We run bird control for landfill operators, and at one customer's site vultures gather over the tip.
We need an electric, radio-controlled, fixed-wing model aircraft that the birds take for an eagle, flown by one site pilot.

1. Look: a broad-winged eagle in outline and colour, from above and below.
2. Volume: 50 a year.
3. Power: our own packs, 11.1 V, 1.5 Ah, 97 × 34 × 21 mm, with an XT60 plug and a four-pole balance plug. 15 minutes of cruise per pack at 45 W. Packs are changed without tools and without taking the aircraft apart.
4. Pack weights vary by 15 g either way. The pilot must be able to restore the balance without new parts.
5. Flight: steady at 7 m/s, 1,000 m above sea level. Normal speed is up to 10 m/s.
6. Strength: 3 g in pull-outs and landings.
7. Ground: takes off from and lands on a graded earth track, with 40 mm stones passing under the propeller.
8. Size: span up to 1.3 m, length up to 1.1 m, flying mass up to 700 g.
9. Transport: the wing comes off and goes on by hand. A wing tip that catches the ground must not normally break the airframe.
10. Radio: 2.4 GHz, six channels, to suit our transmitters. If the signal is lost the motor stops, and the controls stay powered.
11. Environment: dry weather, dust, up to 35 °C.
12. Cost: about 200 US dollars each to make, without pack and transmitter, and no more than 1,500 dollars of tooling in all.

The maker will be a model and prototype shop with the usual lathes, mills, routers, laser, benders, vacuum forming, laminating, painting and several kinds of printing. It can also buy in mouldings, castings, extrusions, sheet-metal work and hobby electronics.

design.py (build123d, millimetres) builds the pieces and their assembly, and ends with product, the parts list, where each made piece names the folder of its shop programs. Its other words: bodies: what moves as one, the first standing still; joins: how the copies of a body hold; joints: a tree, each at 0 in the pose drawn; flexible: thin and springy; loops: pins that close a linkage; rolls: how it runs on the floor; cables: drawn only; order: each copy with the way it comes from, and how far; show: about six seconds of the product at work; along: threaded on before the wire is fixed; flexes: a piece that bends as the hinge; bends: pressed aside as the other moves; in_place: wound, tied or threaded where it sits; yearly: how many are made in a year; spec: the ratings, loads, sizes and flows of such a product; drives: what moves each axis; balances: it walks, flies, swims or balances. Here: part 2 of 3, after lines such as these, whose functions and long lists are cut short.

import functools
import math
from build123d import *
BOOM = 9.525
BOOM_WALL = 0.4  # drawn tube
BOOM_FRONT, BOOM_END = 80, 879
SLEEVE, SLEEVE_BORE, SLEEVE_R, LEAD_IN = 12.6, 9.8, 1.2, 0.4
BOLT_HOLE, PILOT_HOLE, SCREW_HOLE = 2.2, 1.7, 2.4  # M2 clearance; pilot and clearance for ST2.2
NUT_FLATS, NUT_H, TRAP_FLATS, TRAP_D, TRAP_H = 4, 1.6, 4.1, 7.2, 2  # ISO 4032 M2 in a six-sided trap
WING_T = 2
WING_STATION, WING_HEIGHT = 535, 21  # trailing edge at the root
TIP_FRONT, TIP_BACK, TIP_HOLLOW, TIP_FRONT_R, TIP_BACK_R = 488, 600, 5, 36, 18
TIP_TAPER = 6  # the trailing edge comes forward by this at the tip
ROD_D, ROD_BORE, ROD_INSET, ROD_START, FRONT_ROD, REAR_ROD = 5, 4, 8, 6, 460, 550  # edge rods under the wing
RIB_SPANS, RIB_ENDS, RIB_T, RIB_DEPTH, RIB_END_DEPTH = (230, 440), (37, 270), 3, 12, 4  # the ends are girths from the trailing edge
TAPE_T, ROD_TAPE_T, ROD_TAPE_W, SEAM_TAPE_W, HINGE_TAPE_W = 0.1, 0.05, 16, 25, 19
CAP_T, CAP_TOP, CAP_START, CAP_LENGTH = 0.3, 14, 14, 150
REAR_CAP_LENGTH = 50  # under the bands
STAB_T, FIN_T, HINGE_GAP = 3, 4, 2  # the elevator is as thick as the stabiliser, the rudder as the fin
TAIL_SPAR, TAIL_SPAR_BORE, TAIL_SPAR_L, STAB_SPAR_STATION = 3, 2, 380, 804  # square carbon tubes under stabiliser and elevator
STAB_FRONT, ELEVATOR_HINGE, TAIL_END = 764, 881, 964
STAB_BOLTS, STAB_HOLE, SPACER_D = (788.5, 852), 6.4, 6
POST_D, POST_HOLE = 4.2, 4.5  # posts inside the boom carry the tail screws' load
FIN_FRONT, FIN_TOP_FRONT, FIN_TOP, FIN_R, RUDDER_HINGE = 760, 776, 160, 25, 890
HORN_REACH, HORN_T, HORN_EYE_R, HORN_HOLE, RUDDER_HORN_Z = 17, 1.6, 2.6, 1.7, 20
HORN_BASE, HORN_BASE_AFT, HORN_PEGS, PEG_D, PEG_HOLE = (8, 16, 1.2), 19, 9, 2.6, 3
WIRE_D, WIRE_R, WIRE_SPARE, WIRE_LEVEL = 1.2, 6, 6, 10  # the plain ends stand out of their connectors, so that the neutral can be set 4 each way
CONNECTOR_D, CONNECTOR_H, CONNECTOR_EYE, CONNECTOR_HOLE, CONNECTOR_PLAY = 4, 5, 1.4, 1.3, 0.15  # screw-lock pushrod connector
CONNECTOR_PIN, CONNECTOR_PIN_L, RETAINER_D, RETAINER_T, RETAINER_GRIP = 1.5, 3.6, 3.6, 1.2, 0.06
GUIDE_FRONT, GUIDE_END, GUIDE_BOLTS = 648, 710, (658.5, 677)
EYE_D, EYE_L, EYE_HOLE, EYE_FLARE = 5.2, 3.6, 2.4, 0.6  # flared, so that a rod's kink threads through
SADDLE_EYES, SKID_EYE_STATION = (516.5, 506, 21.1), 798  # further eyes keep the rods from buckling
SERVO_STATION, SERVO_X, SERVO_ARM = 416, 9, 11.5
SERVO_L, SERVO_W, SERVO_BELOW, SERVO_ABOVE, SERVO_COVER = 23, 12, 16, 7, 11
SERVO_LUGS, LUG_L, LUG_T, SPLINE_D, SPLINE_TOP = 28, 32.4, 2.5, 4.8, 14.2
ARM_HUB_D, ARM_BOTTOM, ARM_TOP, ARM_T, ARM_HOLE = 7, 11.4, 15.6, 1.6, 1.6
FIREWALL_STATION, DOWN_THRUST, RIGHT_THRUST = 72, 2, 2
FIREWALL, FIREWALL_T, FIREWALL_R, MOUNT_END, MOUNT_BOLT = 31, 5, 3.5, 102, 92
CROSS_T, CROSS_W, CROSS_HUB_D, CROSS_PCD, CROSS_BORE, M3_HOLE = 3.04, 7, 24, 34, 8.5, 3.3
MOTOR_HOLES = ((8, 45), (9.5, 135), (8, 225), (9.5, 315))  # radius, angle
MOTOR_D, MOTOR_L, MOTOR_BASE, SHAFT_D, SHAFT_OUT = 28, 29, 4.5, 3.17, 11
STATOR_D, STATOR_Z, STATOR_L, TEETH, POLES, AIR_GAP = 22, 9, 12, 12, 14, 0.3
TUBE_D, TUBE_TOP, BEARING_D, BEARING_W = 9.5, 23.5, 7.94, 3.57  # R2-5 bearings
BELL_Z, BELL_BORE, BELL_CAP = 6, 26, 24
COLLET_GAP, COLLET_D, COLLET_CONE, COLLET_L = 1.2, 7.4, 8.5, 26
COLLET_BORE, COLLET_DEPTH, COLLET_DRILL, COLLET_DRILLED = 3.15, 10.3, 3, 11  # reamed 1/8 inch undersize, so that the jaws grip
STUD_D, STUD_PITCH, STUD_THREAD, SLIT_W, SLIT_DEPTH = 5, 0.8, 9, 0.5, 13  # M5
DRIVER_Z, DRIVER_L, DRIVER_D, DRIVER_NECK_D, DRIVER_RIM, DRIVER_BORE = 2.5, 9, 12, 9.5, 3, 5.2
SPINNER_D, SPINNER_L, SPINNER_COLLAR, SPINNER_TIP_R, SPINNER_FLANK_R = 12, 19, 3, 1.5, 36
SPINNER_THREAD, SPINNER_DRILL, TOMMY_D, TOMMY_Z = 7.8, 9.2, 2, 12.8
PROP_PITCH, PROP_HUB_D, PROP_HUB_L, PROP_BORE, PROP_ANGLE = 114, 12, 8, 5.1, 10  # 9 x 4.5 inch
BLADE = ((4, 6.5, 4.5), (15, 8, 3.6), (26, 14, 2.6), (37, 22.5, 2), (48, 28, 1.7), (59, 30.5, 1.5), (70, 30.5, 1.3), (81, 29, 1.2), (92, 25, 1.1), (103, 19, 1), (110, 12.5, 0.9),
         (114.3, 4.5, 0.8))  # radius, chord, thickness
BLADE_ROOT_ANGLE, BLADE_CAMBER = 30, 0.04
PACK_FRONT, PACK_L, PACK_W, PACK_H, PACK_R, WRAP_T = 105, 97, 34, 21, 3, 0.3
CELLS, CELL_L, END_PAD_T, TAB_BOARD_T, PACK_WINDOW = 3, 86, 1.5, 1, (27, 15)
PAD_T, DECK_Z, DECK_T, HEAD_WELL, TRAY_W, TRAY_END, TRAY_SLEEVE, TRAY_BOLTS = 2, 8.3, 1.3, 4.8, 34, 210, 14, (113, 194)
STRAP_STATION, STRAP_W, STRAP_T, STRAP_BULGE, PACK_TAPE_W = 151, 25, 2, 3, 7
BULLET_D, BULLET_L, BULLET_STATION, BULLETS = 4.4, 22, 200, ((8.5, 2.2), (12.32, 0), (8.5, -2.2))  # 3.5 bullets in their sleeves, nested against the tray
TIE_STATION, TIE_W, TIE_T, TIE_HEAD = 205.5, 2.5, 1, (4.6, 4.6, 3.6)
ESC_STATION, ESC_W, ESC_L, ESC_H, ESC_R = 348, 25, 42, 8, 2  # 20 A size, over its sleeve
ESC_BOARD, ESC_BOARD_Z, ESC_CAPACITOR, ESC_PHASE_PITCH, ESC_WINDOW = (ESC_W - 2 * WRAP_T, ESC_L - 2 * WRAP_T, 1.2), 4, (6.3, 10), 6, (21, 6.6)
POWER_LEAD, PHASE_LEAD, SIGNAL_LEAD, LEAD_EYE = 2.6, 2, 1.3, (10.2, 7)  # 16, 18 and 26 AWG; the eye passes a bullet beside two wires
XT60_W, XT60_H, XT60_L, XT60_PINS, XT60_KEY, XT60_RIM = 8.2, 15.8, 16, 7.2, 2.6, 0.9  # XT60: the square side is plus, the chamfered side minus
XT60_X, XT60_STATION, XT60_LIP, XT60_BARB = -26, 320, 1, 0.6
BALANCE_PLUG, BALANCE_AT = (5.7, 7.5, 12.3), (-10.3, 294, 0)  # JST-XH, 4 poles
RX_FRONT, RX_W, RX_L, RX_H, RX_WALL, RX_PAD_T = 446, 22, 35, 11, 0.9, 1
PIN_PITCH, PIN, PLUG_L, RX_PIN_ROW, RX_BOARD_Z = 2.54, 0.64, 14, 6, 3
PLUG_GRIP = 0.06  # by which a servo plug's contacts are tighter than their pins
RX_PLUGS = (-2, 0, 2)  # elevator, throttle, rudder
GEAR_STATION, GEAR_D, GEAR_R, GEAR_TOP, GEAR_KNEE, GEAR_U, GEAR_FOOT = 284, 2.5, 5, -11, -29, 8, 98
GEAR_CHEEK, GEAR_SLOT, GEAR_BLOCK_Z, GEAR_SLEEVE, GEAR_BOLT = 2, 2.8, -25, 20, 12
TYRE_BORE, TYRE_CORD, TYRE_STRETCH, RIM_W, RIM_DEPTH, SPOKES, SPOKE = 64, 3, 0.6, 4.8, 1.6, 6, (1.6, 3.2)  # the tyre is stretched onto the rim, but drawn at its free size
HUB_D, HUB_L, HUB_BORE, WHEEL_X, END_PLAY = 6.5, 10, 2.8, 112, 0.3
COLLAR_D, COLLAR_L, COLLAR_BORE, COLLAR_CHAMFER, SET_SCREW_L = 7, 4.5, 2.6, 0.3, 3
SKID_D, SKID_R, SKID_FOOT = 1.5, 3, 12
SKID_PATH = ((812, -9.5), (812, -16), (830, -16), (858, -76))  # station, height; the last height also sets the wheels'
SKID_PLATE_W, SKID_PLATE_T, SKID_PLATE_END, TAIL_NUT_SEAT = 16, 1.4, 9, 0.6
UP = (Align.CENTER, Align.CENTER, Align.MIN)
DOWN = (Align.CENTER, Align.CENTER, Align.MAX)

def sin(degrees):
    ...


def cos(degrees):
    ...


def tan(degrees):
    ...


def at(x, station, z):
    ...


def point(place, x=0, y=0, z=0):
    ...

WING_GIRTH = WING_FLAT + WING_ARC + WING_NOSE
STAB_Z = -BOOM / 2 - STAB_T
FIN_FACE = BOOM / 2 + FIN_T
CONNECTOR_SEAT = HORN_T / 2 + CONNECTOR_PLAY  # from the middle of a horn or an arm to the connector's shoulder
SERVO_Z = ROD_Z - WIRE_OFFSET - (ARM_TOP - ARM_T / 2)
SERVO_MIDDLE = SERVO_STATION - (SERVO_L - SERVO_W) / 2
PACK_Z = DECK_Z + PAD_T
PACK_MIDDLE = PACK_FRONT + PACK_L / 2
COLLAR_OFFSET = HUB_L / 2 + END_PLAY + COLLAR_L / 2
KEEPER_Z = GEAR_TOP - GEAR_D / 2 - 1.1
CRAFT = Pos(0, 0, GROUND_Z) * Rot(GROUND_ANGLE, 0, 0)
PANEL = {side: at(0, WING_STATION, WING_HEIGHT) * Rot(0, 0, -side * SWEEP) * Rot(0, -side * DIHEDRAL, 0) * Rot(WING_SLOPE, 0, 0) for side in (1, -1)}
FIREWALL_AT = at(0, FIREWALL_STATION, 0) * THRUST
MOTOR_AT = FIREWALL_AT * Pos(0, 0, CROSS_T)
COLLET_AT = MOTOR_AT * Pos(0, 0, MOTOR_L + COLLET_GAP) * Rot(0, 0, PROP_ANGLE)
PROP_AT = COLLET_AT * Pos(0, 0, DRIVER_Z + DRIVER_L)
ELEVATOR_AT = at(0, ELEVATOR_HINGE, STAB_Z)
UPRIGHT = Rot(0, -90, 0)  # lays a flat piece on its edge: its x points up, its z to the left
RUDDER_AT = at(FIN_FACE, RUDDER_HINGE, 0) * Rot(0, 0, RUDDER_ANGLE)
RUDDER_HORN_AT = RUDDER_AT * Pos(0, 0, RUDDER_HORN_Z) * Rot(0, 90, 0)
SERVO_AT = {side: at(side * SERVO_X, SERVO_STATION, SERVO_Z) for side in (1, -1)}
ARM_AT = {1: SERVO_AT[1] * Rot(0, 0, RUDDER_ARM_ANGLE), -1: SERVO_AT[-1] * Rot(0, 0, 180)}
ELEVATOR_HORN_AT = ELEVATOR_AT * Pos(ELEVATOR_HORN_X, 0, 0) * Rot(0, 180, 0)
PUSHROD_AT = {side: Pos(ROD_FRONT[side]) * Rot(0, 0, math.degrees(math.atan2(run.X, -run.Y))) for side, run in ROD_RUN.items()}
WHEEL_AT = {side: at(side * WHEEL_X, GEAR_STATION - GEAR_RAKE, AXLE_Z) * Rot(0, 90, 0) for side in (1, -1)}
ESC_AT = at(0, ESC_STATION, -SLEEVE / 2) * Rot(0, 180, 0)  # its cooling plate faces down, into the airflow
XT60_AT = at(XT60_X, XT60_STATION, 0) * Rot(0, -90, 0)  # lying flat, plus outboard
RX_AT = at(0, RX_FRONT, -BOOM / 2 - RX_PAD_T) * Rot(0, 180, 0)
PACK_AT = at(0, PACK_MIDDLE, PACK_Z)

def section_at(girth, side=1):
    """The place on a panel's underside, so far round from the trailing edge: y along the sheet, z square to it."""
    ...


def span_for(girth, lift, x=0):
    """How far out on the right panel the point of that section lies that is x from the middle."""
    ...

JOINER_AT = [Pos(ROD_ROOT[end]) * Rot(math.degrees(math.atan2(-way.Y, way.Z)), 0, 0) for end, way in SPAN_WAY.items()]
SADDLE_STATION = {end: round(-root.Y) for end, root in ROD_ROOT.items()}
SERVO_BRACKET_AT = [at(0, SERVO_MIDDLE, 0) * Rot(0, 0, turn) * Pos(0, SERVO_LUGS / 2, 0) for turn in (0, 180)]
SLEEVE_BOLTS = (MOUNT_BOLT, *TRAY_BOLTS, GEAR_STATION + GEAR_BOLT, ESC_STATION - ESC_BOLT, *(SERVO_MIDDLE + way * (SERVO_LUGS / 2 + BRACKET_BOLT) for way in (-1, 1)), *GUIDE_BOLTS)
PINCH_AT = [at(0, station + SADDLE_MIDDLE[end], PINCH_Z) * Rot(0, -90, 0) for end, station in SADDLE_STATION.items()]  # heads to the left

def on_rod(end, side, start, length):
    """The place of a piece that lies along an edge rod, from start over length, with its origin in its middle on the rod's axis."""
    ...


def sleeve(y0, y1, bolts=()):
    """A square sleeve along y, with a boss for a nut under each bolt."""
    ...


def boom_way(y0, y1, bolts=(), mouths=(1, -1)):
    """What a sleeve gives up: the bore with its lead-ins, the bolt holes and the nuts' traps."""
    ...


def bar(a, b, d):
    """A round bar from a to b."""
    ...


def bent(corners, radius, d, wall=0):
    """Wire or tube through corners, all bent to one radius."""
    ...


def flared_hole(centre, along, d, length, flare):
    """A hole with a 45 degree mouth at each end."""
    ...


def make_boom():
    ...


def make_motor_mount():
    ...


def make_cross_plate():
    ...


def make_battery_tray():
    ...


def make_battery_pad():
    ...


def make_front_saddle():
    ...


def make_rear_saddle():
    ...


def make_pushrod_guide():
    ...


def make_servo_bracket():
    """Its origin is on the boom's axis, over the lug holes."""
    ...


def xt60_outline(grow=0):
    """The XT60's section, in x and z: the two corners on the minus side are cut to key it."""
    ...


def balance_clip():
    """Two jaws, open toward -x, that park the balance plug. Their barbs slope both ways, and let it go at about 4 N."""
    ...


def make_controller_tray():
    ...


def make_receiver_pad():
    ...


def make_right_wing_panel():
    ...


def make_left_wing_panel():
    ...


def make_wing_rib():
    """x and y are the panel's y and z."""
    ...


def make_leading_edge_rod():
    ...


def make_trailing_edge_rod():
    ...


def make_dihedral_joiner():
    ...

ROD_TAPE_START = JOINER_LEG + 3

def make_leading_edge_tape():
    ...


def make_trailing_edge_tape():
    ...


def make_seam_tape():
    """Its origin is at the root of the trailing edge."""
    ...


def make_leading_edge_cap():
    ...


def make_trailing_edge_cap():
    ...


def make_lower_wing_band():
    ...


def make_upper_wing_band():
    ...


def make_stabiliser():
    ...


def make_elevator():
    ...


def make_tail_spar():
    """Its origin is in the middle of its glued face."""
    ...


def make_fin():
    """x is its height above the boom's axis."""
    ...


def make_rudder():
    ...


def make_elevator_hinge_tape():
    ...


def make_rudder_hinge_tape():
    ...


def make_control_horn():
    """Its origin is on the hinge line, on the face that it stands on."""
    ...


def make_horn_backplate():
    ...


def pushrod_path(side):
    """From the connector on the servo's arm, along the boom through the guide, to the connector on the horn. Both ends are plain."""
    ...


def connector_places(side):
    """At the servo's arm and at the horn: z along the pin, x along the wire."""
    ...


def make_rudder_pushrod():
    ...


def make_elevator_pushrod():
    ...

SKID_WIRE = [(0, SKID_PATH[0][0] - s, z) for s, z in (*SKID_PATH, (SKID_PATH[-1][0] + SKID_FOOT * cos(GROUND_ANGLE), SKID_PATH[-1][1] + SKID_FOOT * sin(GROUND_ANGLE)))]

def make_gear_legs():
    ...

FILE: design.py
def make_gear_bracket():
    front, width, top = GEAR_SLOT / 2 + GEAR_CHEEK, GEAR_U + GEAR_SLOT / 2, GEAR_TOP + GEAR_D / 2
    with BuildPart() as part:
        add(sleeve(front - GEAR_SLEEVE, front, [-GEAR_BOLT]))
        with BuildSketch(Plane.XZ):
            Polygon((-SLEEVE / 2 + 0.5, -2), (-width - 2, top), (-width - 2, GEAR_BLOCK_Z), (width + 2, GEAR_BLOCK_Z), (width + 2, top), (SLEEVE / 2 - 0.5, -2), align=None)
        extrude(amount=front, both=True)
        with BuildSketch(Plane.XZ):  # boss for the keeper screw, on a rib
            with Locations((0, KEEPER_Z)):
                Circle(2.5)
                Rectangle(3, -KEEPER_Z - SLEEVE_BORE / 2, align=(Align.CENTER, Align.MIN))
        extrude(amount=7.5)
        with BuildSketch(Plane.XZ.offset(GEAR_BOLT)):  # eye for the motor's wires
            with Locations((LEAD_EYE[0], 0)):
                Circle(LEAD_EYE[1] / 2 + 1.2)
                Circle(LEAD_EYE[1] / 2, mode=Mode.SUBTRACT)
        extrude(amount=1.5, both=True)
        with Locations(at(0, GEAR_STATION, 0).inverse() * at(*BALANCE_AT)):
            add(balance_clip())
        with Locations((0, 0, top)):
            Box(2 * width, GEAR_SLOT, top - GEAR_BLOCK_Z, align=DOWN, mode=Mode.SUBTRACT)
        add(bar((0, front, KEEPER_Z), (0, 0, KEEPER_Z), SCREW_HOLE), mode=Mode.SUBTRACT)
        add(bar((0, 0, KEEPER_Z), (0, -7.5, KEEPER_Z), PILOT_HOLE), mode=Mode.SUBTRACT)
        add(boom_way(front - GEAR_SLEEVE, front, [-GEAR_BOLT]), mode=Mode.SUBTRACT)
    return part.part


def make_wheel():
    root = TYRE_BORE / 2 + TYRE_STRETCH
    with BuildPart() as part:
        with BuildSketch(Plane.XZ):
            with Locations((root - RIM_DEPTH, 0)):
                Rectangle(RIM_DEPTH + 1, RIM_W, align=(Align.MIN, Align.CENTER))
            with Locations((root + TYRE_CORD / 2, 0)):
                Circle(TYRE_CORD / 2, mode=Mode.SUBTRACT)
        revolve(axis=Axis.Z)
        with PolarLocations(0, SPOKES):
            Box(root - RIM_DEPTH / 2, *SPOKE, align=(Align.MIN, Align.CENTER, Align.CENTER))
        Cylinder(HUB_D / 2, HUB_L)
        Cylinder(HUB_BORE / 2, HUB_L, mode=Mode.SUBTRACT)
        chamfer([e for e in part.edges().filter_by(GeomType.CIRCLE) if abs(e.radius - HUB_BORE / 2) < 0.01], 0.3)
    return part.part


def make_wheel_collar():
    with BuildPart() as part:
        Cylinder(COLLAR_D / 2, COLLAR_L)
        chamfer(part.edges().filter_by(GeomType.CIRCLE), COLLAR_CHAMFER)
        Cylinder(COLLAR_BORE / 2, COLLAR_L, mode=Mode.SUBTRACT)
        add(bar((0, 0, 0), (COLLAR_D, 0, 0), 2), mode=Mode.SUBTRACT)  # M2
    return part.part


def make_tail_skid():
    return bent(SKID_WIRE, SKID_R, SKID_D)


def make_skid_plate():
    """Its origin is under the stabiliser, at the skid's hooked end."""
    bolts = [SKID_PATH[0][0] - station for station in STAB_BOLTS]
    run, depth, slot = SKID_PATH[2][0] - SKID_PATH[0][0], STAB_Z - SKID_PATH[1][1], SKID_D + 0.3
    kink, horn = (point(at(0, SKID_PATH[0][0], STAB_Z).inverse() * PUSHROD_AT[-1], *corner) for corner in pushrod_path(-1)[1:])
    eye, along = kink + (horn - kink) * (SKID_PATH[0][0] - SKID_EYE_STATION - kink.Y) / (horn.Y - kink.Y), (horn - kink).normalized() * EYE_L / 2
    with BuildPart() as part:
        with BuildSketch():
            with Locations((0, sum(bolts) / 2)):
                RectangleRounded(SKID_PLATE_W, bolts[0] - bolts[1] + 2 * SKID_PLATE_END, 5)
        extrude(amount=-SKID_PLATE_T)
        with BuildSketch(Plane.YZ):  # keel
            Polygon((bolts[0] - TRAP_D / 2 - 1, -SKID_PLATE_T), (bolts[1] + TRAP_D / 2 + 1, -SKID_PLATE_T), (1 - run, -depth - 1), (3, -depth - 1), align=None)
        extrude(amount=slot / 2 + 1.2, both=True)
        with BuildSketch(Plane.XZ.offset(-eye.Y)):  # arm with an eye for the elevator's pushrod
            Polygon((0, 0), (eye.X - 1.5, 0), (eye.X - 1.5, eye.Z), (eye.X + 1.5, eye.Z), (eye.X + 3, -2.4), (0, -3.2), align=None)
        extrude(amount=EYE_L / 2 - 0.5, both=True)
        add(bar(eye - along, eye + along, EYE_D))
        add(flared_hole(eye, along, EYE_HOLE, EYE_L, EYE_FLARE), mode=Mode.SUBTRACT)
        with Locations((0, SKID_PATH[0][0] - STAB_SPAR_STATION, 0)):  # a channel holds the stabiliser's spar
            Box(SKID_PLATE_W, TAIL_SPAR + 2 * SKID_PLATE_T, TAIL_SPAR + SKID_PLATE_T, align=DOWN)
            Box(SKID_PLATE_W, TAIL_SPAR + 0.3, TAIL_SPAR + 0.1, align=DOWN, mode=Mode.SUBTRACT)
        with Locations(*[(0, y, 0) for y in bolts]):  # spacers and posts keep the bolts from crushing foam and boom
            Cylinder(SPACER_D / 2, STAB_T, align=UP)
            Cylinder(POST_D / 2, STAB_T + BOOM - BOOM_WALL, align=UP)
            Cylinder(TRAP_D / 2, TAIL_NUT_SEAT + TRAP_H, align=DOWN)
            Cylinder(BOLT_HOLE / 2, 2 * (STAB_T + BOOM), mode=Mode.SUBTRACT)
        with BuildSketch(Plane.XY.offset(-TAIL_NUT_SEAT)):
            with Locations(*[(0, y) for y in bolts]):
                RegularPolygon(TRAP_FLATS / 2, 6, major_radius=False)
        extrude(amount=-TRAP_H, mode=Mode.SUBTRACT)
        with BuildSketch(Plane.YZ):  # slot for the wire
            Polygon((slot / 2, -SKID_PLATE_T), (-slot / 2, -SKID_PLATE_T), (-slot / 2, SKID_R - depth), (-SKID_R, SKID_D / 2 - depth), (-run - 5, SKID_D / 2 - depth),
                    (-run - 5, -depth - 2), (slot / 2, -depth - 2), align=None)
        extrude(amount=slot / 2, both=True, mode=Mode.SUBTRACT)
    return part.part


# Collet adapter

CONE_SLOPE = (COLLET_D - STUD_D) / 2 / COLLET_CONE
DRIVER_MOUTH = COLLET_D - 2 * CONE_SLOPE * DRIVER_Z
DRIVER_CONE = (DRIVER_MOUTH - DRIVER_BORE) / 2 / CONE_SLOPE
COLLET_PROFILE = ((COLLET_D / 2, 0), (STUD_D / 2, COLLET_CONE), (STUD_D / 2, COLLET_L - 0.6), (STUD_D / 2 - 0.6, COLLET_L))
SPINNER_NOSE = (SPINNER_TIP_R * cos(30), SPINNER_L - SPINNER_TIP_R * (1 - sin(30)))


def drilled(d, depth, wider, length):
    """Half the section of a hole from z = 0, from the drill's point outward; it is reamed or tapped wider over length."""
    return (0, depth + d / 2 / tan(59)), (d / 2, depth), (d / 2, length), (wider / 2, length), (wider / 2, 0)


def make_collet():
    with BuildPart() as part:
        with BuildSketch(Plane.XZ):
            Polygon(*drilled(COLLET_DRILL, COLLET_DRILLED, COLLET_BORE, COLLET_DEPTH), *COLLET_PROFILE, (0, COLLET_L), align=None)
        revolve(axis=Axis.Z)
        Cone(COLLET_BORE / 2 + 0.3, COLLET_BORE / 2 - 0.3, 0.6, align=UP, mode=Mode.SUBTRACT)  # lead-in
        Box(2 * COLLET_D, SLIT_W, SLIT_DEPTH, align=UP, mode=Mode.SUBTRACT)
    return part.part


DRIVER_PROFILE = ((DRIVER_NECK_D / 2 - 0.5, 0), (DRIVER_NECK_D / 2, 0.5), (DRIVER_NECK_D / 2, 2), (DRIVER_D / 2, DRIVER_L - DRIVER_RIM), (DRIVER_D / 2, DRIVER_L))


def make_drive_washer():
    with BuildPart() as part:
        with BuildSketch(Plane.XZ):
            Polygon(*DRIVER_PROFILE, (DRIVER_BORE / 2, DRIVER_L), (DRIVER_BORE / 2, DRIVER_CONE), (DRIVER_MOUTH / 2, 0), align=None)
        revolve(axis=Axis.Z)
    return part.part


def make_spinner_nut():
    with BuildPart() as part:
        with BuildSketch(Plane.XZ):
            with BuildLine():
                Polyline((0, SPINNER_L), *drilled(STUD_D - STUD_PITCH, SPINNER_DRILL, STUD_D, SPINNER_THREAD), (SPINNER_D / 2, 0), (SPINNER_D / 2, SPINNER_COLLAR))
                RadiusArc((SPINNER_D / 2, SPINNER_COLLAR), SPINNER_NOSE, -SPINNER_FLANK_R)
                RadiusArc(SPINNER_NOSE, (0, SPINNER_L), -SPINNER_TIP_R)
            make_face()
        revolve(axis=Axis.Z)
        add(bar((0, -SPINNER_D, TOMMY_Z), (0, SPINNER_D, TOMMY_Z), TOMMY_D), mode=Mode.SUBTRACT)
    return part.part


# Bought units

def make_propeller():
    """Right-handed, thrust along +z."""
    with BuildPart() as blade:
        for radius, chord, thickness in BLADE:
            angle = min(math.degrees(math.atan2(PROP_PITCH, 2 * math.pi * radius)), BLADE_ROOT_ANGLE)
            with BuildSketch(Plane((radius, 0, PROP_HUB_L / 2), x_dir=(0, cos(angle), sin(angle)), z_dir=(1, 0, 0))):
                with BuildLine():
                    camber = BLADE_CAMBER * chord * min(radius / (3 * PROP_HUB_D), 1)
                    for half in (0, 180):  # front and back of the section
                        foil = [Vector(chord / 2 * cos(a), camber * sin(a) ** 2 + thickness / 2 * sin(a) * (1 + 0.2 * cos(a))) for a in range(half, half + 181, 30)]
                        add(Edge.make_spline(foil, parameters=list(range(7))))
                make_face()
        loft()
    with BuildPart() as part:
        Cylinder(PROP_HUB_D / 2, PROP_HUB_L, align=UP)
        with PolarLocations(0, 2):
            add(blade.part)
        Cylinder(PROP_BORE / 2, PROP_HUB_L, align=UP, mode=Mode.SUBTRACT)
    return part.part


BEARING_Z = (0, TUBE_TOP - BEARING_W)
TOOTH_W, SHOE_T, YOKE_D = 1.6, 0.8, 12


def make_motor_stator():
    """Base, bearing tube and twelve-tooth stack; its origin is on the mounting face."""
    with BuildPart() as part:
        Cylinder(MOTOR_D / 2, MOTOR_BASE, align=UP)
        chamfer(part.edges().group_by(Axis.Z)[0], 1)
        with PolarLocations(9.5, 4):  # cooling windows
            Cylinder(2.6, MOTOR_BASE, align=UP, mode=Mode.SUBTRACT)
        Cylinder(TUBE_D / 2, TUBE_TOP, align=UP)
        with BuildSketch(Plane.XY.offset(STATOR_Z)):
            Circle(STATOR_D / 2)
            Circle(STATOR_D / 2 - SHOE_T, mode=Mode.SUBTRACT)
            with PolarLocations(STATOR_D / 2, TEETH, 180 / TEETH):
                Rectangle(4 * SHOE_T, 1.2, mode=Mode.SUBTRACT)
            with PolarLocations(0, TEETH):
                Rectangle(STATOR_D / 2 - SHOE_T / 2, TOOTH_W, align=(Align.MIN, Align.CENTER))
            Circle(YOKE_D / 2)
        extrude(amount=STATOR_L)
        Cylinder(BEARING_D / 2 - 0.8, TUBE_TOP, align=UP, mode=Mode.SUBTRACT)
        with Locations(*[(0, 0, z) for z in BEARING_Z]):
            Cylinder(BEARING_D / 2, BEARING_W, align=UP, mode=Mode.SUBTRACT)
        with Locations(*[(r * cos(a), r * sin(a)) for r, a in MOTOR_HOLES]):
            Cylinder(1.5, MOTOR_BASE, align=UP, mode=Mode.SUBTRACT)
    return part.part


def make_motor_windings():
    """Twelve coils, with the ring of wire that links them."""
    inner, outer, build = YOKE_D / 2 + 0.5, STATOR_D / 2 - SHOE_T - 0.3, 0.85
    with BuildPart() as coil:
        with BuildSketch(Plane.YZ.offset(inner)):
            with Locations((0, STATOR_Z + STATOR_L / 2)):
                RectangleRounded(TOOTH_W + 2 * build, STATOR_L + 3, 1.2)
                Rectangle(TOOTH_W, STATOR_L, mode=Mode.SUBTRACT)
        extrude(amount=outer - inner)
    with BuildPart() as part:
        with PolarLocations(0, TEETH):
            add(coil.part)
        with BuildSketch(Plane.XY.offset(STATOR_Z - 1)):
            Circle(outer - 1)
            Circle(inner + 0.5, mode=Mode.SUBTRACT)
        extrude(amount=-1.5)
    return part.part


def make_motor_bearing():
    with BuildPart() as part:
        Cylinder(BEARING_D / 2, BEARING_W, align=UP)
        Cylinder(SHAFT_D / 2, BEARING_W, align=UP, mode=Mode.SUBTRACT)
        for z in (0, BEARING_W - 0.2):  # shields
            with BuildSketch(Plane.XY.offset(z)):
                Circle(BEARING_D / 2 - 0.6)
                Circle(SHAFT_D / 2 + 0.6, mode=Mode.SUBTRACT)
            extrude(amount=0.2, mode=Mode.SUBTRACT)
    return part.part


def make_motor_rotor():
    """Bell, shaft and the collar that keeps them."""
    r, shaft = MOTOR_D / 2, SHAFT_D / 2
    with BuildPart() as part:
        with BuildSketch(Plane.XZ):
            Polygon((0, -4.5), (shaft, -4.5), (shaft, -3.6), (3.25, -3.6), (3.25, -0.4), (shaft + 0.5, -0.4), (shaft + 0.5, 0), (shaft, 0), (shaft, TUBE_TOP), (shaft + 0.5, TUBE_TOP),
                    (shaft + 0.5, BELL_CAP), (BELL_BORE / 2, BELL_CAP), (BELL_BORE / 2, BELL_Z), (r, BELL_Z), (r, BELL_CAP + 0.5), (r - 3, BELL_CAP + 2.5), (4.5, BELL_CAP + 3),
                    (4, MOTOR_L), (shaft, MOTOR_L), (shaft, MOTOR_L + SHAFT_OUT - 0.3), (shaft - 0.3, MOTOR_L + SHAFT_OUT), (0, MOTOR_L + SHAFT_OUT), align=None)
        revolve(axis=Axis.Z)
        with Locations((0, 0, BELL_CAP)), PolarLocations(8.6, 5):  # cooling holes
            Cylinder(3, 5, align=UP, mode=Mode.SUBTRACT)
    return part.part


def make_motor_magnet():
    with BuildPart() as part:
        with BuildSketch(Plane.XY.offset(STATOR_Z)):
            Circle(BELL_BORE / 2)
            Circle(STATOR_D / 2 + AIR_GAP, mode=Mode.SUBTRACT)
            Rectangle(MOTOR_D, 4, align=(Align.MIN, Align.CENTER), mode=Mode.INTERSECT)
        extrude(amount=STATOR_L)
    return part.part


SERVO_OFFSET = SERVO_STATION - SERVO_MIDDLE


def make_servo_case():
    """Its origin is on the output's axis, level with the underside of the lugs."""
    with BuildPart() as part:
        with BuildSketch(Plane.XY.offset(-SERVO_BELOW)):
            with Locations((0, SERVO_OFFSET)):
                RectangleRounded(SERVO_W, SERVO_L, 0.8)
        extrude(amount=SERVO_BELOW + SERVO_ABOVE)
        with BuildSketch():
            with Locations((0, SERVO_OFFSET)):
                RectangleRounded(SERVO_W - 0.4, LUG_L, 0.8)
                with GridLocations(0, SERVO_LUGS, 1, 2):
                    Circle(SCREW_HOLE / 2 - 0.05, mode=Mode.SUBTRACT)
        extrude(amount=LUG_T)
        with BuildSketch(Plane.XY.offset(SERVO_ABOVE)):  # gear cover
            Circle(SERVO_W / 2 - 0.2)
            with Locations((0, SERVO_W / 2)):
                Circle(2.8)
        extrude(amount=SERVO_COVER - SERVO_ABOVE)
        with Locations((0, 0, SERVO_ABOVE - 2)):
            Cylinder(SPLINE_D / 2 + 0.03, SERVO_COVER, align=UP, mode=Mode.SUBTRACT)
    return part.part


def make_servo_output():
    with BuildPart() as part:
        with Locations((0, 0, SERVO_ABOVE - 2)):
            Cylinder(SPLINE_D / 2, SPLINE_TOP - SERVO_ABOVE + 2, align=UP)
        with Locations((0, 0, SPLINE_TOP)):  # M2
            Cylinder(1, 5, align=DOWN, mode=Mode.SUBTRACT)
    return part.part


def make_servo_arm():
    with BuildPart() as part:
        with Locations((0, 0, ARM_BOTTOM)):
            Cylinder(ARM_HUB_D / 2, ARM_TOP - ARM_BOTTOM, align=UP)
        with BuildSketch(Plane.XY.offset(ARM_TOP - ARM_T)):
            Polygon((0, -2.8), (SERVO_ARM, -2), (SERVO_ARM, 2), (0, 2.8), align=None)
            with Locations((SERVO_ARM, 0)):
                Circle(2)
            with Locations(*[(SERVO_ARM - 2.5 * k, 0) for k in range(3)]):
                Circle(ARM_HOLE / 2, mode=Mode.SUBTRACT)
        extrude(amount=ARM_T)
        with Locations((0, 0, SPLINE_TOP)):
            Cylinder(SPLINE_D / 2, 5, align=DOWN, mode=Mode.SUBTRACT)
            Cylinder(BOLT_HOLE / 2, 5, mode=Mode.SUBTRACT)
    return part.part


def make_pushrod_connector():
    """Its origin is on its shoulder; the wire runs along x."""
    with BuildPart() as part:
        Cylinder(CONNECTOR_D / 2, CONNECTOR_H, align=UP)
        Cylinder(CONNECTOR_PIN / 2, CONNECTOR_PIN_L, align=DOWN)
        chamfer([*part.edges().group_by(Axis.Z)[0], *part.edges().group_by(Axis.Z)[-1]], 0.3)
        with Locations((0, 0, CONNECTOR_EYE)):
            Cylinder(CONNECTOR_HOLE / 2, 2 * CONNECTOR_D, rotation=(0, 90, 0), mode=Mode.SUBTRACT)
            Cylinder(1, CONNECTOR_H, align=UP, mode=Mode.SUBTRACT)  # M2
    return part.part


def make_connector_retainer():
    with BuildPart() as part:
        Cylinder(RETAINER_D / 2, RETAINER_T, align=DOWN)
        Cylinder((CONNECTOR_PIN - RETAINER_GRIP) / 2, RETAINER_T, align=DOWN, mode=Mode.SUBTRACT)
    return part.part


def make_controller_sleeve():
    """Shrunk round the board and over its corners. Its origin is in the middle of the face that lies on the tray."""
    middle = Plane.XZ.shift_origin((0, 0, ESC_H / 2))
    with BuildPart() as part:
        with BuildSketch(middle):
            RectangleRounded(ESC_W, ESC_H, ESC_R)
            RectangleRounded(*ESC_WINDOW, ESC_R, mode=Mode.SUBTRACT)
        extrude(amount=ESC_L / 2, both=True)
        with BuildSketch(middle):
            RectangleRounded(ESC_W - 2 * WRAP_T, ESC_H - 2 * WRAP_T, ESC_R - WRAP_T)
        extrude(amount=ESC_L / 2 - WRAP_T, both=True, mode=Mode.SUBTRACT)
    return part.part


def make_speed_controller():
    """Board, six transistors under their cooling plate, processor and regulator, and the capacitor at the battery's end."""
    (w, length, t), (d, can) = ESC_BOARD, ESC_CAPACITOR
    with BuildPart() as part:
        with Locations((0, 0, ESC_BOARD_Z)):
            Box(w, length, t)
            with GridLocations(ESC_PHASE_PITCH, 12, 3, 2):
                Box(5, 6, ESC_H - ESC_BOARD_Z - 1, align=UP)
            with GridLocations(0, 16, 1, 2):
                Box(9, 9, ESC_BOARD_Z - WRAP_T, align=DOWN)
        with Locations((0, 0, ESC_H - WRAP_T)):
            Box(w - 4, length - 10, 1, align=DOWN)
        add(bar((0, 1 - length / 2, ESC_BOARD_Z), (0, 1 - length / 2 - can, ESC_BOARD_Z), d))
    return part.part


PACK_INSIDE = (PACK_W - 2 * WRAP_T, PACK_H - 2 * WRAP_T)
CELL_T = PACK_INSIDE[1] / CELLS
PACK_END = PACK_L / 2 - WRAP_T


def make_battery_wrap():
    with BuildPart() as part:
        with BuildSketch(Plane.XZ):
            with Locations((0, PACK_H / 2)):
                RectangleRounded(PACK_W, PACK_H, PACK_R)
        extrude(amount=PACK_L / 2, both=True)
        with BuildSketch(Plane.XZ):
            with Locations((0, PACK_H / 2)):
                RectangleRounded(*PACK_INSIDE, PACK_R - WRAP_T)
        extrude(amount=PACK_END, both=True, mode=Mode.SUBTRACT)
        with BuildSketch(Plane.XZ):
            with Locations((0, PACK_H / 2)):
                RectangleRounded(*PACK_WINDOW, 5)
        extrude(amount=PACK_L, both=True, mode=Mode.SUBTRACT)
    return part.part


def pack_slice(length, height):
    with BuildPart() as part:
        with BuildSketch(Plane.XZ):
            RectangleRounded(PACK_INSIDE[0], height, PACK_R - WRAP_T)
        extrude(amount=length)
    return part.part


def make_battery_cells():
    """Three pouches, stuck face to face."""
    pouch = pack_slice(CELL_L, CELL_T)
    with BuildPart() as part:
        with Locations(*[(0, 0, (k - 1) * CELL_T) for k in range(CELLS)]):
            add(pouch)
    return part.part


def make_battery_end_pad():
    return pack_slice(END_PAD_T, PACK_INSIDE[1])


def make_battery_tab_board():
    """With the three pairs of tabs that reach it from the cells."""
    with BuildPart() as part:
        add(pack_slice(TAB_BOARD_T, PACK_INSIDE[1]))
        with BuildSketch(Plane.XZ):
            with GridLocations(14, CELL_T, 2, CELLS):
                Rectangle(8, 0.8)
        extrude(amount=-2)
    return part.part


def make_battery_tape():
    with BuildPart() as part:
        with BuildSketch(Plane.XZ):
            with Locations((0, PACK_H / 2)):
                RectangleRounded(PACK_W + 2 * TAPE_T, PACK_H + 2 * TAPE_T, PACK_R + TAPE_T)
                RectangleRounded(PACK_W, PACK_H, PACK_R, mode=Mode.SUBTRACT)
        extrude(amount=PACK_TAPE_W)
    return part.part


def make_battery_strap():
    """A loop round pack, tray and boom; its origin is on the boom's axis."""
    top, w, low = PACK_Z + PACK_H, PACK_W / 2, -BOOM / 2
    with BuildSketch() as inside:
        with BuildLine():
            shoulder = (w, top - PACK_R)
            Line((0, top), (w - PACK_R, top))
            RadiusArc((w - PACK_R, top), shoulder, PACK_R)
            SagittaArc(shoulder, (w, -low), STRAP_BULGE)
            SagittaArc((w, -low), (-low, low), STRAP_BULGE / 2)
            Polyline((-low, low), (0, low), (0, top))
        make_face()
        mirror(about=Plane.YZ)
    with BuildPart() as part:
        with BuildSketch(Plane.XZ):
            add(offset(inside.sketch, STRAP_T, mode=Mode.PRIVATE))
            add(inside.sketch, mode=Mode.SUBTRACT)
        extrude(amount=STRAP_W / 2, both=True)
        with Locations((0, 0, top + STRAP_T)):  # the end that laps over
            Box(PACK_W - 2 * PACK_R, STRAP_W, STRAP_T / 2, align=UP)
    return part.part


def make_bullet_connector():
    with BuildPart() as part:
        Cylinder(BULLET_D / 2, BULLET_L, rotation=(90, 0, 0))
        chamfer(part.edges().filter_by(GeomType.CIRCLE), 0.7)
    return part.part


def tie(inside, head):
    """A cable tie drawn tight round that outline, its tail cut off; its head hangs from that height."""
    with BuildPart() as part:
        with BuildSketch(Plane.XZ):
            add(offset(inside, TIE_T, mode=Mode.PRIVATE))
            add(inside, mode=Mode.SUBTRACT)
        extrude(amount=TIE_W / 2, both=True)
        with Locations((0, 0, head)):
            Box(*TIE_HEAD, align=DOWN)
    return part.part


def make_cable_tie():
    """Round the battery tray's sleeve and the three bullets."""
    with BuildSketch() as inside:
        RectangleRounded(SLEEVE, SLEEVE, SLEEVE_R)
        with Locations(*BULLETS):
            Circle(BULLET_D / 2)
        make_hull(inside.edges().filter_by(GeomType.CIRCLE))
    return tie(inside.sketch, -SLEEVE / 2)


def make_controller_tie():
    """Round boom, tray and speed controller."""
    corner, centre = Vector(BOOM / 2, BOOM / 2), Vector(ESC_W / 2 - ESC_R, -SLEEVE / 2 - ESC_R)
    slope = math.degrees(math.atan2((corner - centre).Y, (corner - centre).X) - math.acos(ESC_R / (corner - centre).length))
    shoulder = centre + Vector(cos(slope), sin(slope)) * ESC_R
    with BuildSketch() as inside:
        with Locations((0, -SLEEVE / 2 - ESC_H / 2)):
            RectangleRounded(ESC_W, ESC_H, ESC_R)
        Polygon((shoulder.X, shoulder.Y), (corner.X, corner.Y), (-corner.X, corner.Y), (-shoulder.X, shoulder.Y), align=None)
    return tie(inside.sketch, -SLEEVE / 2 - ESC_H)


def make_xt60_socket():
    """The controller's half, with the pins; its mouth is at y = 0."""
    with BuildPart() as part:
        with BuildSketch(Plane.XZ):
            add(xt60_outline())
        extrude(amount=XT60_L)
        with BuildSketch(Plane.XZ):
            add(xt60_outline(-XT60_RIM))
            with GridLocations(0, XT60_PINS, 1, 2):
                Circle(1.75, mode=Mode.SUBTRACT)
        extrude(amount=XT60_L / 2, mode=Mode.SUBTRACT)
    return part.part


def make_xt60_plug():
    with BuildPart() as part:
        with BuildSketch(Plane.XZ):
            add(xt60_outline())
        extrude(amount=-XT60_L / 2)
        with BuildSketch(Plane.XZ):
            add(xt60_outline(-XT60_RIM))
            with GridLocations(0, XT60_PINS, 1, 2):
                Circle(1.75, mode=Mode.SUBTRACT)
        extrude(amount=XT60_L / 2)
    return part.part


def make_balance_plug():
    with BuildPart() as part:
        Box(*BALANCE_PLUG)
        with Locations(*[(0, -BALANCE_PLUG[1] / 2, 2.5 * (k - 1.5)) for k in range(CELLS + 1)]):
            Box(1, 8, 1, mode=Mode.SUBTRACT)
    return part.part


RX_BAY = (7 * PIN_PITCH + 0.4, 3 * PIN_PITCH + 0.6)
RX_PLUG_Z = RX_BOARD_Z + 2.5


def make_receiver_case():
    """Its origin is at the front of its base."""
    with BuildPart() as part:
        with BuildSketch():
            with Locations((0, -RX_L / 2)):
                RectangleRounded(RX_W, RX_L, 2)
        extrude(amount=RX_H)
        chamfer(part.edges().group_by(Axis.Z)[-1], 0.5)
        with Locations((0, -RX_L / 2, RX_H / 2)):
            Box(RX_W - 2 * RX_WALL, RX_L - 2 * RX_WALL, RX_H - 2 * RX_WALL, mode=Mode.SUBTRACT)
        with Locations((0, -RX_PIN_ROW, RX_H)):
            Box(*RX_BAY, 4 * RX_WALL, mode=Mode.SUBTRACT)
    return part.part


def make_receiver_board():
    with BuildPart() as part:
        with Locations((0, -RX_L / 2, RX_BOARD_Z)):
            Box(RX_W - 2 * RX_WALL, RX_L - 2 * RX_WALL, 1, align=DOWN)
        with Locations((0, -RX_PIN_ROW, RX_BOARD_Z)):  # servo header, 2.54 pitch
            Box(7 * PIN_PITCH, 3 * PIN_PITCH, RX_PLUG_Z - RX_BOARD_Z, align=UP)
            with GridLocations(PIN_PITCH, PIN_PITCH, 7, 3):
                Box(PIN, PIN, RX_H - RX_BOARD_Z - 0.5, align=UP)
        with Locations((0, -RX_L + 10, RX_BOARD_Z)):  # radio under its shield
            Box(13, 13, 2, align=UP)
    return part.part


def make_servo_plug():
    with BuildPart() as part:
        Box(PIN_PITCH, 3 * PIN_PITCH + 0.2, PLUG_L, align=UP)
        chamfer(part.edges().filter_by(Axis.Z).group_by(Axis.X)[0], 0.6)  # key
        with GridLocations(0, PIN_PITCH, 1, 3):
            Box(PIN - PLUG_GRIP, PIN - PLUG_GRIP, 6, align=UP, mode=Mode.SUBTRACT)
    return part.part


# Standard parts

def pan_screw(d, length, head_d, head_h, tip=0):
    with BuildPart() as part:
        with BuildSketch(Plane.XZ):
            with BuildLine():
                end = [(d / 2, tip - length), (0.2, -length)] if tip else [(d / 2, 0.24 - length), (d / 2 - 0.24, -length)]
                Polyline((head_d / 2, 0.45 * head_h), (head_d / 2, 0), (d / 2, 0), *end, (0, -length), (0, head_h), (0.3 * head_d, head_h))
                SagittaArc((0.3 * head_d, head_h), (head_d / 2, 0.45 * head_h), 0.15)
            make_face()
        revolve(axis=Axis.Z)
        with Locations((0, 0, head_h)), PolarLocations(0, 2, angular_range=180):
            Box(0.5 * head_d, 0.5, 0.6 * head_h, align=DOWN, mode=Mode.SUBTRACT)
    return part.part


def make_bracket_screw():
    return pan_screw(2, 16, 4, 1.6)


def make_arm_screw():
    return pan_screw(2, 5, 4, 1.6)


def make_tapping_screw():
    return pan_screw(2.2, 9.5, 4.2, 1.8, tip=1.76)

def button_screw(length):
    with BuildPart() as part:
        with BuildSketch(Plane.XZ):
            with BuildLine():
                Polyline((2.85, 0.25), (2.85, 0), (1.5, 0), (1.5, 0.36 - length), (1.15, -length), (0, -length), (0, 1.65), (1.3, 1.65))
                SagittaArc((1.3, 1.65), (2.85, 0.25), 0.2)
            make_face()
        revolve(axis=Axis.Z)
        with BuildSketch(Plane.XY.offset(1.65)):
            RegularPolygon(1, 6, major_radius=False)
        extrude(amount=-1.1, mode=Mode.SUBTRACT)
    return part.part


def make_motor_screw():
    return button_screw(6)


def make_mount_screw():
    return button_screw(8)


def make_nut():
    with BuildPart() as part:
        with BuildSketch():
            RegularPolygon(NUT_FLATS / 2, 6, major_radius=False)
            Circle(1, mode=Mode.SUBTRACT)
        extrude(amount=NUT_H)
    return part.part


def make_set_screw():
    with BuildPart() as part:
        Cylinder(1, SET_SCREW_L, align=DOWN)
        chamfer(part.edges().group_by(Axis.Z)[0], 0.24)
        with BuildSketch():
            RegularPolygon(0.45, 6, major_radius=False)
        extrude(amount=-1.1, mode=Mode.SUBTRACT)
    return part.part


def make_tyre():
    with BuildPart() as part:
        Torus((TYRE_BORE + TYRE_CORD) / 2, TYRE_CORD / 2)
    return part.part


SIDES = (1, -1)  # right, left
FLIP = Rot(180, 0, 0)
BACKPLATE_AT = [place * Pos(0, -HORN_BASE_AFT, -foam - HORN_BASE[2]) for place, foam in ((RUDDER_HORN_AT, FIN_T), (ELEVATOR_HORN_AT, STAB_T))]
CONNECTOR_AT = [place for side in SIDES for place in connector_places(side)]
TAIL_SPAR_AT = [at(0, station, STAB_Z) for station in (STAB_SPAR_STATION, ELEVATOR_HINGE + HORN_BASE_AFT + (HORN_BASE[1] + TAIL_SPAR) / 2)]  # the elevator's lies against its horn
RIB_AT = [PANEL[side] * Plane.YZ.offset(side * span - RIB_T / 2).location for side in SIDES for span in RIB_SPANS]
COLLAR_AT = [WHEEL_AT[side] * Pos(0, 0, side * way * COLLAR_OFFSET) * Rot(0, 0, 180) for side in SIDES for way in (-1, 1)]
ROD_LENGTH = {"front": FRONT_ROD, "rear": REAR_ROD}
TAPE_AT = {end: [on_rod(end, side, ROD_TAPE_START, length + ROD_START - ROD_TAPE_START) for side in SIDES] for end, length in ROD_LENGTH.items()}
CAP_AT = [PANEL[side] * section_at(WING_GIRTH) * Pos(side * (span_for(WING_GIRTH, WING_T) + CAP_START + CAP_LENGTH / 2), 0, WING_T) for side in SIDES]
REAR_CAP_AT = [PANEL[side] * Rot(0, 0, 180 + side * math.degrees(math.atan2(TIP_TAPER, TIP_BACK))) * Pos(-side * (CAP_START + REAR_CAP_LENGTH / 2), 0, WING_T) for side in SIDES]
PACK_AXIS = PACK_AT * Pos(0, 0, PACK_H / 2)
RX_PLUG_AT = [RX_AT * Pos(-k * PIN_PITCH, -RX_PIN_ROW, RX_PLUG_Z) for k in RX_PLUGS]

if __name__ == "__main__":
    joiner, front_rod, rear_rod, front_tape, rear_tape = make_dihedral_joiner(), make_leading_edge_rod(), make_trailing_edge_rod(), make_leading_edge_tape(), make_trailing_edge_tape()
    cap, rear_cap, horn, backplate, bracket = make_leading_edge_cap(), make_trailing_edge_cap(), make_control_horn(), make_horn_backplate(), make_servo_bracket()
    rib, tail_spar, connector, retainer = make_wing_rib(), make_tail_spar(), make_pushrod_connector(), make_connector_retainer()
    servo_case, servo_output, servo_arm, servo_plug = make_servo_case(), make_servo_output(), make_servo_arm(), make_servo_plug()
    wheel, tyre, collar, set_screw = make_wheel(), make_tyre(), make_wheel_collar(), make_set_screw()
    bearing, magnet, end_pad, bullet = make_motor_bearing(), make_motor_magnet(), make_battery_end_pad(), make_bullet_connector()
    bracket_screw, arm_screw, tapping_screw, motor_screw, mount_screw, nut = make_bracket_screw(), make_arm_screw(), make_tapping_screw(), make_motor_screw(), make_mount_screw(), make_nut()
    assembly = Compound(children=[
        CRAFT * at(0, BOOM_FRONT, 0) * make_boom(),  # Boom-1
        CRAFT * at(0, FIREWALL_STATION, 0) * make_motor_mount(),  # Motor mount-1
        CRAFT * at(0, PACK_MIDDLE, 0) * make_battery_tray(),  # Battery tray-1
        CRAFT * at(0, SADDLE_STATION["front"], 0) * make_front_saddle(),  # Front saddle-1
        CRAFT * at(0, GEAR_STATION, 0) * make_gear_bracket(),  # Gear bracket-1
        CRAFT * at(0, ESC_STATION, 0) * make_controller_tray(),  # Controller tray-1
        *[CRAFT * place * bracket for place in SERVO_BRACKET_AT],  # Servo bracket
        CRAFT * at(0, SADDLE_STATION["rear"], 0) * make_rear_saddle(),  # Rear saddle-1
        CRAFT * at(0, GUIDE_FRONT, 0) * make_pushrod_guide(),  # Pushrod guide-1
        *[CRAFT * at(0, station, SLEEVE / 2) * bracket_screw for station in SLEEVE_BOLTS],  # Bracket screw, thread lock
        *[CRAFT * at(0, station, -SLEEVE / 2 - NUT_H) * nut for station in SLEEVE_BOLTS],  # Nut
        CRAFT * PANEL[1] * make_right_wing_panel(),  # Right wing panel-1
        CRAFT * PANEL[-1] * make_left_wing_panel(),  # Left wing panel-1
        *[CRAFT * place * rib for place in RIB_AT],  # Wing rib
        *[CRAFT * place * joiner for place in JOINER_AT],  # Dihedral joiner
        *[CRAFT * on_rod("front", side, ROD_START, FRONT_ROD) * front_rod for side in SIDES],  # Leading edge rod
        *[CRAFT * on_rod("rear", side, ROD_START, REAR_ROD) * rear_rod for side in SIDES],  # Trailing edge rod
        *[CRAFT * place * front_tape for place in TAPE_AT["front"]],  # Leading edge tape
        *[CRAFT * place * rear_tape for place in TAPE_AT["rear"]],  # Trailing edge tape
        CRAFT * at(0, WING_STATION, WING_HEIGHT) * make_seam_tape(),  # Seam tape-1
        *[CRAFT * place * cap for place in CAP_AT],  # Leading edge cap
        *[CRAFT * place * rear_cap for place in REAR_CAP_AT],  # Trailing edge cap
        CRAFT * make_lower_wing_band(),  # Lower wing band-1
        CRAFT * make_upper_wing_band(),  # Upper wing band-1
        CRAFT * ELEVATOR_AT * make_stabiliser(),  # Stabiliser-1
        CRAFT * ELEVATOR_AT * make_elevator(),  # Elevator-1
        *[CRAFT * place * tail_spar for place in TAIL_SPAR_AT],  # Tail spar
        CRAFT * ELEVATOR_AT * make_elevator_hinge_tape(),  # Elevator hinge tape-1
        CRAFT * at(FIN_FACE, RUDDER_HINGE, 0) * UPRIGHT * make_fin(),  # Fin-1
        CRAFT * RUDDER_AT * UPRIGHT * make_rudder(),  # Rudder-1
        CRAFT * at(FIN_FACE, RUDDER_HINGE, 0) * UPRIGHT * make_rudder_hinge_tape(),  # Rudder hinge tape-1
        *[CRAFT * place * horn for place in (RUDDER_HORN_AT, ELEVATOR_HORN_AT)],  # Control horn
        *[CRAFT * place * backplate for place in BACKPLATE_AT],  # Horn backplate
        CRAFT * at(0, SKID_PATH[0][0], STAB_Z) * make_skid_plate(),  # Skid plate-1
        CRAFT * at(0, SKID_PATH[0][0], 0) * make_tail_skid(),  # Tail skid-1
        *[CRAFT * at(0, station, BOOM / 2) * bracket_screw for station in STAB_BOLTS],  # Bracket screw, thread lock
        *[CRAFT * at(0, station, STAB_Z - TAIL_NUT_SEAT - NUT_H) * nut for station in STAB_BOLTS],  # Nut
        *[CRAFT * place * Pos(0, 0, SLEEVE / 2) * bracket_screw for place in PINCH_AT],  # Bracket screw, thread lock
        *[CRAFT * place * Pos(0, 0, -SLEEVE / 2 - NUT_H) * nut for place in PINCH_AT],  # Nut
        *[CRAFT * place * connector for place in CONNECTOR_AT],  # Pushrod connector
        *[CRAFT * place * Pos(0, 0, -2 * CONNECTOR_SEAT) * retainer for place in CONNECTOR_AT],  # Connector retainer
        CRAFT * PUSHROD_AT[1] * make_rudder_pushrod(),  # Rudder pushrod-1
        CRAFT * PUSHROD_AT[-1] * make_elevator_pushrod(),  # Elevator pushrod-1
        *[CRAFT * SERVO_AT[side] * servo_case for side in SIDES],  # Servo case
        *[CRAFT * ARM_AT[side] * servo_output for side in SIDES],  # Servo output
        *[CRAFT * ARM_AT[side] * servo_arm for side in SIDES],  # Servo arm
        *[CRAFT * ARM_AT[side] * Pos(0, 0, ARM_TOP) * arm_screw for side in SIDES],  # Arm screw
        *[CRAFT * place * Pos(side * SERVO_X, 0, SERVO_Z + LUG_T) * tapping_screw for place in SERVO_BRACKET_AT for side in SIDES],  # Tapping screw
        CRAFT * ESC_AT * make_speed_controller(),  # Speed controller-1
        CRAFT * ESC_AT * make_controller_sleeve(),  # Controller sleeve-1
        CRAFT * at(0, ESC_STATION, 0) * make_controller_tie(),  # Controller tie-1
        CRAFT * XT60_AT * make_xt60_socket(),  # XT60 socket-1
        CRAFT * XT60_AT * Pos(0, XT60_LIP, 0) * make_xt60_plug(),  # XT60 plug-1
        CRAFT * at(*BALANCE_AT) * make_balance_plug(),  # Balance plug-1
        *[CRAFT * at(x, BULLET_STATION, z) * bullet for x, z in BULLETS],  # Bullet connector
        CRAFT * at(0, TIE_STATION, 0) * make_cable_tie(),  # Cable tie-1
        CRAFT * RX_AT * Pos(0, -RX_L / 2, -RX_PAD_T) * make_receiver_pad(),  # Receiver pad-1
        CRAFT * RX_AT * make_receiver_case(),  # Receiver case-1
        CRAFT * RX_AT * make_receiver_board(),  # Receiver board-1
        *[CRAFT * place * servo_plug for place in RX_PLUG_AT],  # Servo plug
        CRAFT * at(0, GEAR_STATION, 0) * make_gear_legs(),  # Gear legs-1
        CRAFT * at(0, GEAR_STATION - GEAR_SLOT / 2 - GEAR_CHEEK, KEEPER_Z) * Rot(-90, 0, 0) * tapping_screw,  # Tapping screw-5
        *[CRAFT * WHEEL_AT[side] * wheel for side in SIDES],  # Wheel
        *[CRAFT * WHEEL_AT[side] * tyre for side in SIDES],  # Tyre
        *[CRAFT * place * collar for place in COLLAR_AT],  # Wheel collar
        *[CRAFT * place * Rot(0, 90, 0) * Pos(0, 0, GEAR_D / 2 + SET_SCREW_L) * set_screw for place in COLLAR_AT],  # Set screw, thread lock
        *[CRAFT * place * Pos(0, 0, CONNECTOR_EYE + WIRE_D / 2 + SET_SCREW_L) * set_screw for place in CONNECTOR_AT],  # Set screw, thread lock
        CRAFT * FIREWALL_AT * make_cross_plate(),  # Cross plate-1
        *[CRAFT * FIREWALL_AT * Pos(r * cos(a), r * sin(a), 0) * FLIP * motor_screw for r, a in MOTOR_HOLES],  # Motor screw, thread lock
        *[CRAFT * FIREWALL_AT * place * Pos(0, 0, -FIREWALL_T) * FLIP * mount_screw for place in PolarLocations(CROSS_PCD / 2, 4, 45)],  # Mount screw, thread lock
        CRAFT * MOTOR_AT * make_motor_stator(),  # Motor stator-1
        CRAFT * MOTOR_AT * make_motor_windings(),  # Motor windings-1
        *[CRAFT * MOTOR_AT * Pos(0, 0, z) * bearing for z in BEARING_Z],  # Motor bearing
        CRAFT * MOTOR_AT * make_motor_rotor(),  # Motor rotor-1
        *[CRAFT * MOTOR_AT * place * magnet for place in PolarLocations(0, POLES)],  # Motor magnet
        CRAFT * COLLET_AT * make_collet(),  # Collet-1
        CRAFT * COLLET_AT * Pos(0, 0, DRIVER_Z) * make_drive_washer(),  # Drive washer-1
        CRAFT * PROP_AT * make_propeller(),  # Propeller-1
        CRAFT * PROP_AT * Pos(0, 0, PROP_HUB_L) * make_spinner_nut(),  # Spinner nut-1
        CRAFT * at(0, PACK_MIDDLE, DECK_Z) * make_battery_pad(),  # Battery pad-1
        CRAFT * PACK_AT * make_battery_wrap(),  # Battery wrap-1
        CRAFT * PACK_AXIS * Pos(0, PACK_END - END_PAD_T, 0) * make_battery_cells(),  # Battery cells-1
        CRAFT * PACK_AXIS * Pos(0, PACK_END - END_PAD_T - CELL_L - 2, 0) * make_battery_tab_board(),  # Battery tab board-1
        *[CRAFT * PACK_AXIS * Pos(0, y, 0) * end_pad for y in (PACK_END, END_PAD_T - PACK_END)],  # Battery end pad
        CRAFT * at(0, STRAP_STATION + STRAP_W / 2, PACK_Z) * make_battery_tape(),  # Battery tape-1
        CRAFT * at(0, STRAP_STATION, 0) * make_battery_strap(),  # Battery strap-1
    ])


def spot(place, x=0, y=0, z=0):
    """A point of the aircraft as it stands on the floor."""
    return [round(v, 3) for v in point(CRAFT * place, x, y, z)]


def aim(place, x=0, y=0, z=0):
    return [round(v, 5) for v in (point(CRAFT * place, x, y, z) - point(CRAFT * place)).normalized()]


def copies(name, first, last=None):
    """Name-1 to Name-first, or Name-first to Name-last."""
    return [f"{name}-{k}" for k in (range(first, last + 1) if last else range(1, first + 1))]


def made(name, material, finish, **more):
    return {name: {"folder": name.lower().replace(" ", "_"), "material": material, "finish": finish, **more}}


def thread(male, d, pitch, start, end):
    return {"male": male, "d": d, "pitch": pitch, "from": list(start), "to": list(end)}


def put(names, place=Pos(), way=(0, 0, 1), travel=30):
    return {"put": [names] if isinstance(names, str) else names, "from": aim(place, *way), "travel": travel}


def connect(k):
    """A pushrod connector goes into its hole, and the retainer onto its pin."""
    return put(f"Pushrod connector-{k}", CONNECTOR_AT[k - 1], travel=10), put(f"Connector retainer-{k}", CONNECTOR_AT[k - 1], BELOW, 5)


def lead(d, colour, *through):
    """A cable on the frame through (x, station, z) and its heading there."""
    return {"d": d, "finish": f"{INSULATION[colour]} rubber", "through": [["frame", spot(at(*p)), aim(Pos(), *heading)] for p, heading in through]}


def on(place, x=0, y=0, z=0):
    """A point of a piece as (x, station, z)."""
    p = point(place, x, y, z)
    return p.X, -p.Y, p.Z


def into_plug(plug, k):
    """The last bend of a servo lead's wire, into pole k of a plug on the receiver."""
    x, station, z = on(RX_PLUG_AT[plug], 0, -k * PIN_PITCH, PLUG_L)
    bend = 7 + k * PIN_PITCH
    return ((x, station - bend, z - bend), AFT), ((x, station, z), ABOVE)


FORE, AFT, RIGHT, LEFT, ABOVE, BELOW = (0, 1, 0), (0, -1, 0), (1, 0, 0), (-1, 0, 0), (0, 0, 1), (0, 0, -1)
LEVEL = Pos()
BLACK, WING_WHITE, TAIL_BROWN = "black plastic", "#d4d3cd plastic", "#4b3a38 plastic"
MOTOR = "brushless outrunner motor 28 x 29, 920 rpm/V, 11.1 V 140 W, sensorless"
SERVO = "micro servo 9 g, 4.8 V, 0.18 N m, with potentiometer and arm"
PACK = "lithium polymer battery 3S 11.1 V 1.5 Ah 25C with balance lead"
ESC = "brushless speed controller 20 A, 2 to 3 cells, programmed, lacquered and sleeved, with 5 V 2 A regulator and low-voltage, stall, overheat and signal-loss cut-off"
CARBON = "pultruded carbon fibre"  # E 115 GPa, 600 MPa or more, 1.55 g/cm3
RECEIVER = "radio receiver module 2.4 GHz, 6 channels, 5 V, with failsafe"
MOTOR_FIXED, MOTOR_TURNING = ["Motor stator-1", "Motor windings-1", *copies("Motor bearing", 2)], ["Motor rotor-1", *copies("Motor magnet", POLES)]
PACK_PARTS = ["Battery wrap-1", "Battery cells-1", "Battery tab board-1", *copies("Battery end pad", 2)]
PANELS = {1: "Right wing panel-1", 2: "Left wing panel-1"}
SURFACES = {1: ("rudder", 1), 2: ("elevator", -1)}
LEVERAGE = HORN_REACH / SERVO_ARM

INSULATION = {"red": "#b8322a", "black": "#161616", "orange": "#e07820", "brown": "#5a2a22", "grey": "#8a8a8a"}
SERVO_WIRES = ((-1, "orange"), (0, "red"), (1, "brown"))  # pulse, 5 V, ground
PACK_CORNER = (-PACK_W / 2, PACK_FRONT + PACK_L - 4)
PHASES = tuple(zip(("red", "black", "red"), (BULLETS[2], BULLETS[1], BULLETS[0]), ((-0.8, -1.2), (1.4, 0), (-0.8, 1.2)), ((7.8, 0.2), (10.6, 3), (7.8, 3)), (0, 1, -1)))
POLES_OUT = {"red": XT60_PINS / 2, "black": -XT60_PINS / 2}  # toward the XT60's square side
ESC_END = ESC_BOARD[1] / 2

product = {
    "name": "Eagle bird-deterrent aircraft, radio-controlled fixed-wing model",
    "yearly": 50,
    "pieces": {
        **made("Boom", "aluminium 6063-T6", "#141414 paint"),
        **made("Motor mount", "PA12", "#8d8b86 plastic"),
        **made("Cross plate", "aluminium 5052-H32", "aluminium"),
        **{k: v for name in ("Battery tray", "Front saddle", "Rear saddle", "Gear bracket", "Controller tray", "Servo bracket", "Pushrod guide", "Control horn", "Horn backplate",
                             "Skid plate", "Wheel") for k, v in made(name, "PA12", BLACK).items()},
        **made("Right wing panel", "foam", WING_WHITE),
        **made("Left wing panel", "foam", WING_WHITE),
        **made("Wing rib", "foam", WING_WHITE),
        **made("Stabiliser", "foam", TAIL_BROWN),
        **made("Elevator", "foam", TAIL_BROWN),
        **made("Fin", "foam", "#cdbfb8 plastic"),
        **made("Rudder", "foam", "#cdbfb8 plastic"),
        **made("Battery pad", "foam", BLACK),
        **made("Receiver pad", "foam", BLACK),
        **made("Dihedral joiner", "aluminium 6061-T6", "aluminium"),
        **made("Leading edge cap", "PET", "clear"),
        **made("Trailing edge cap", "PET", "clear"),
        **made("Rudder pushrod", "stainless spring steel 301", "blackened steel", flexible=True),
        **made("Elevator pushrod", "stainless spring steel 301", "blackened steel", flexible=True),
        **made("Gear legs", "stainless spring steel 301", "stainless steel"),
        **made("Tail skid", "stainless spring steel 301", "stainless steel"),
        **made("Wheel collar", "aluminium 6061-T6", "aluminium", threads=[thread(False, 2, 0.4, (COLLAR_D / 2, 0, 0), (COLLAR_BORE / 2, 0, 0))]),
        **made("Collet", "aluminium 7075-T6", "aluminium", threads=[thread(True, STUD_D, STUD_PITCH, (0, 0, COLLET_L), (0, 0, COLLET_L - STUD_THREAD))]),
        **made("Drive washer", "aluminium 6061-T6", "aluminium"),
        **made("Spinner nut", "aluminium 6061-T6", "aluminium", threads=[thread(False, STUD_D, STUD_PITCH, (0, 0, 0), (0, 0, SPINNER_THREAD))]),
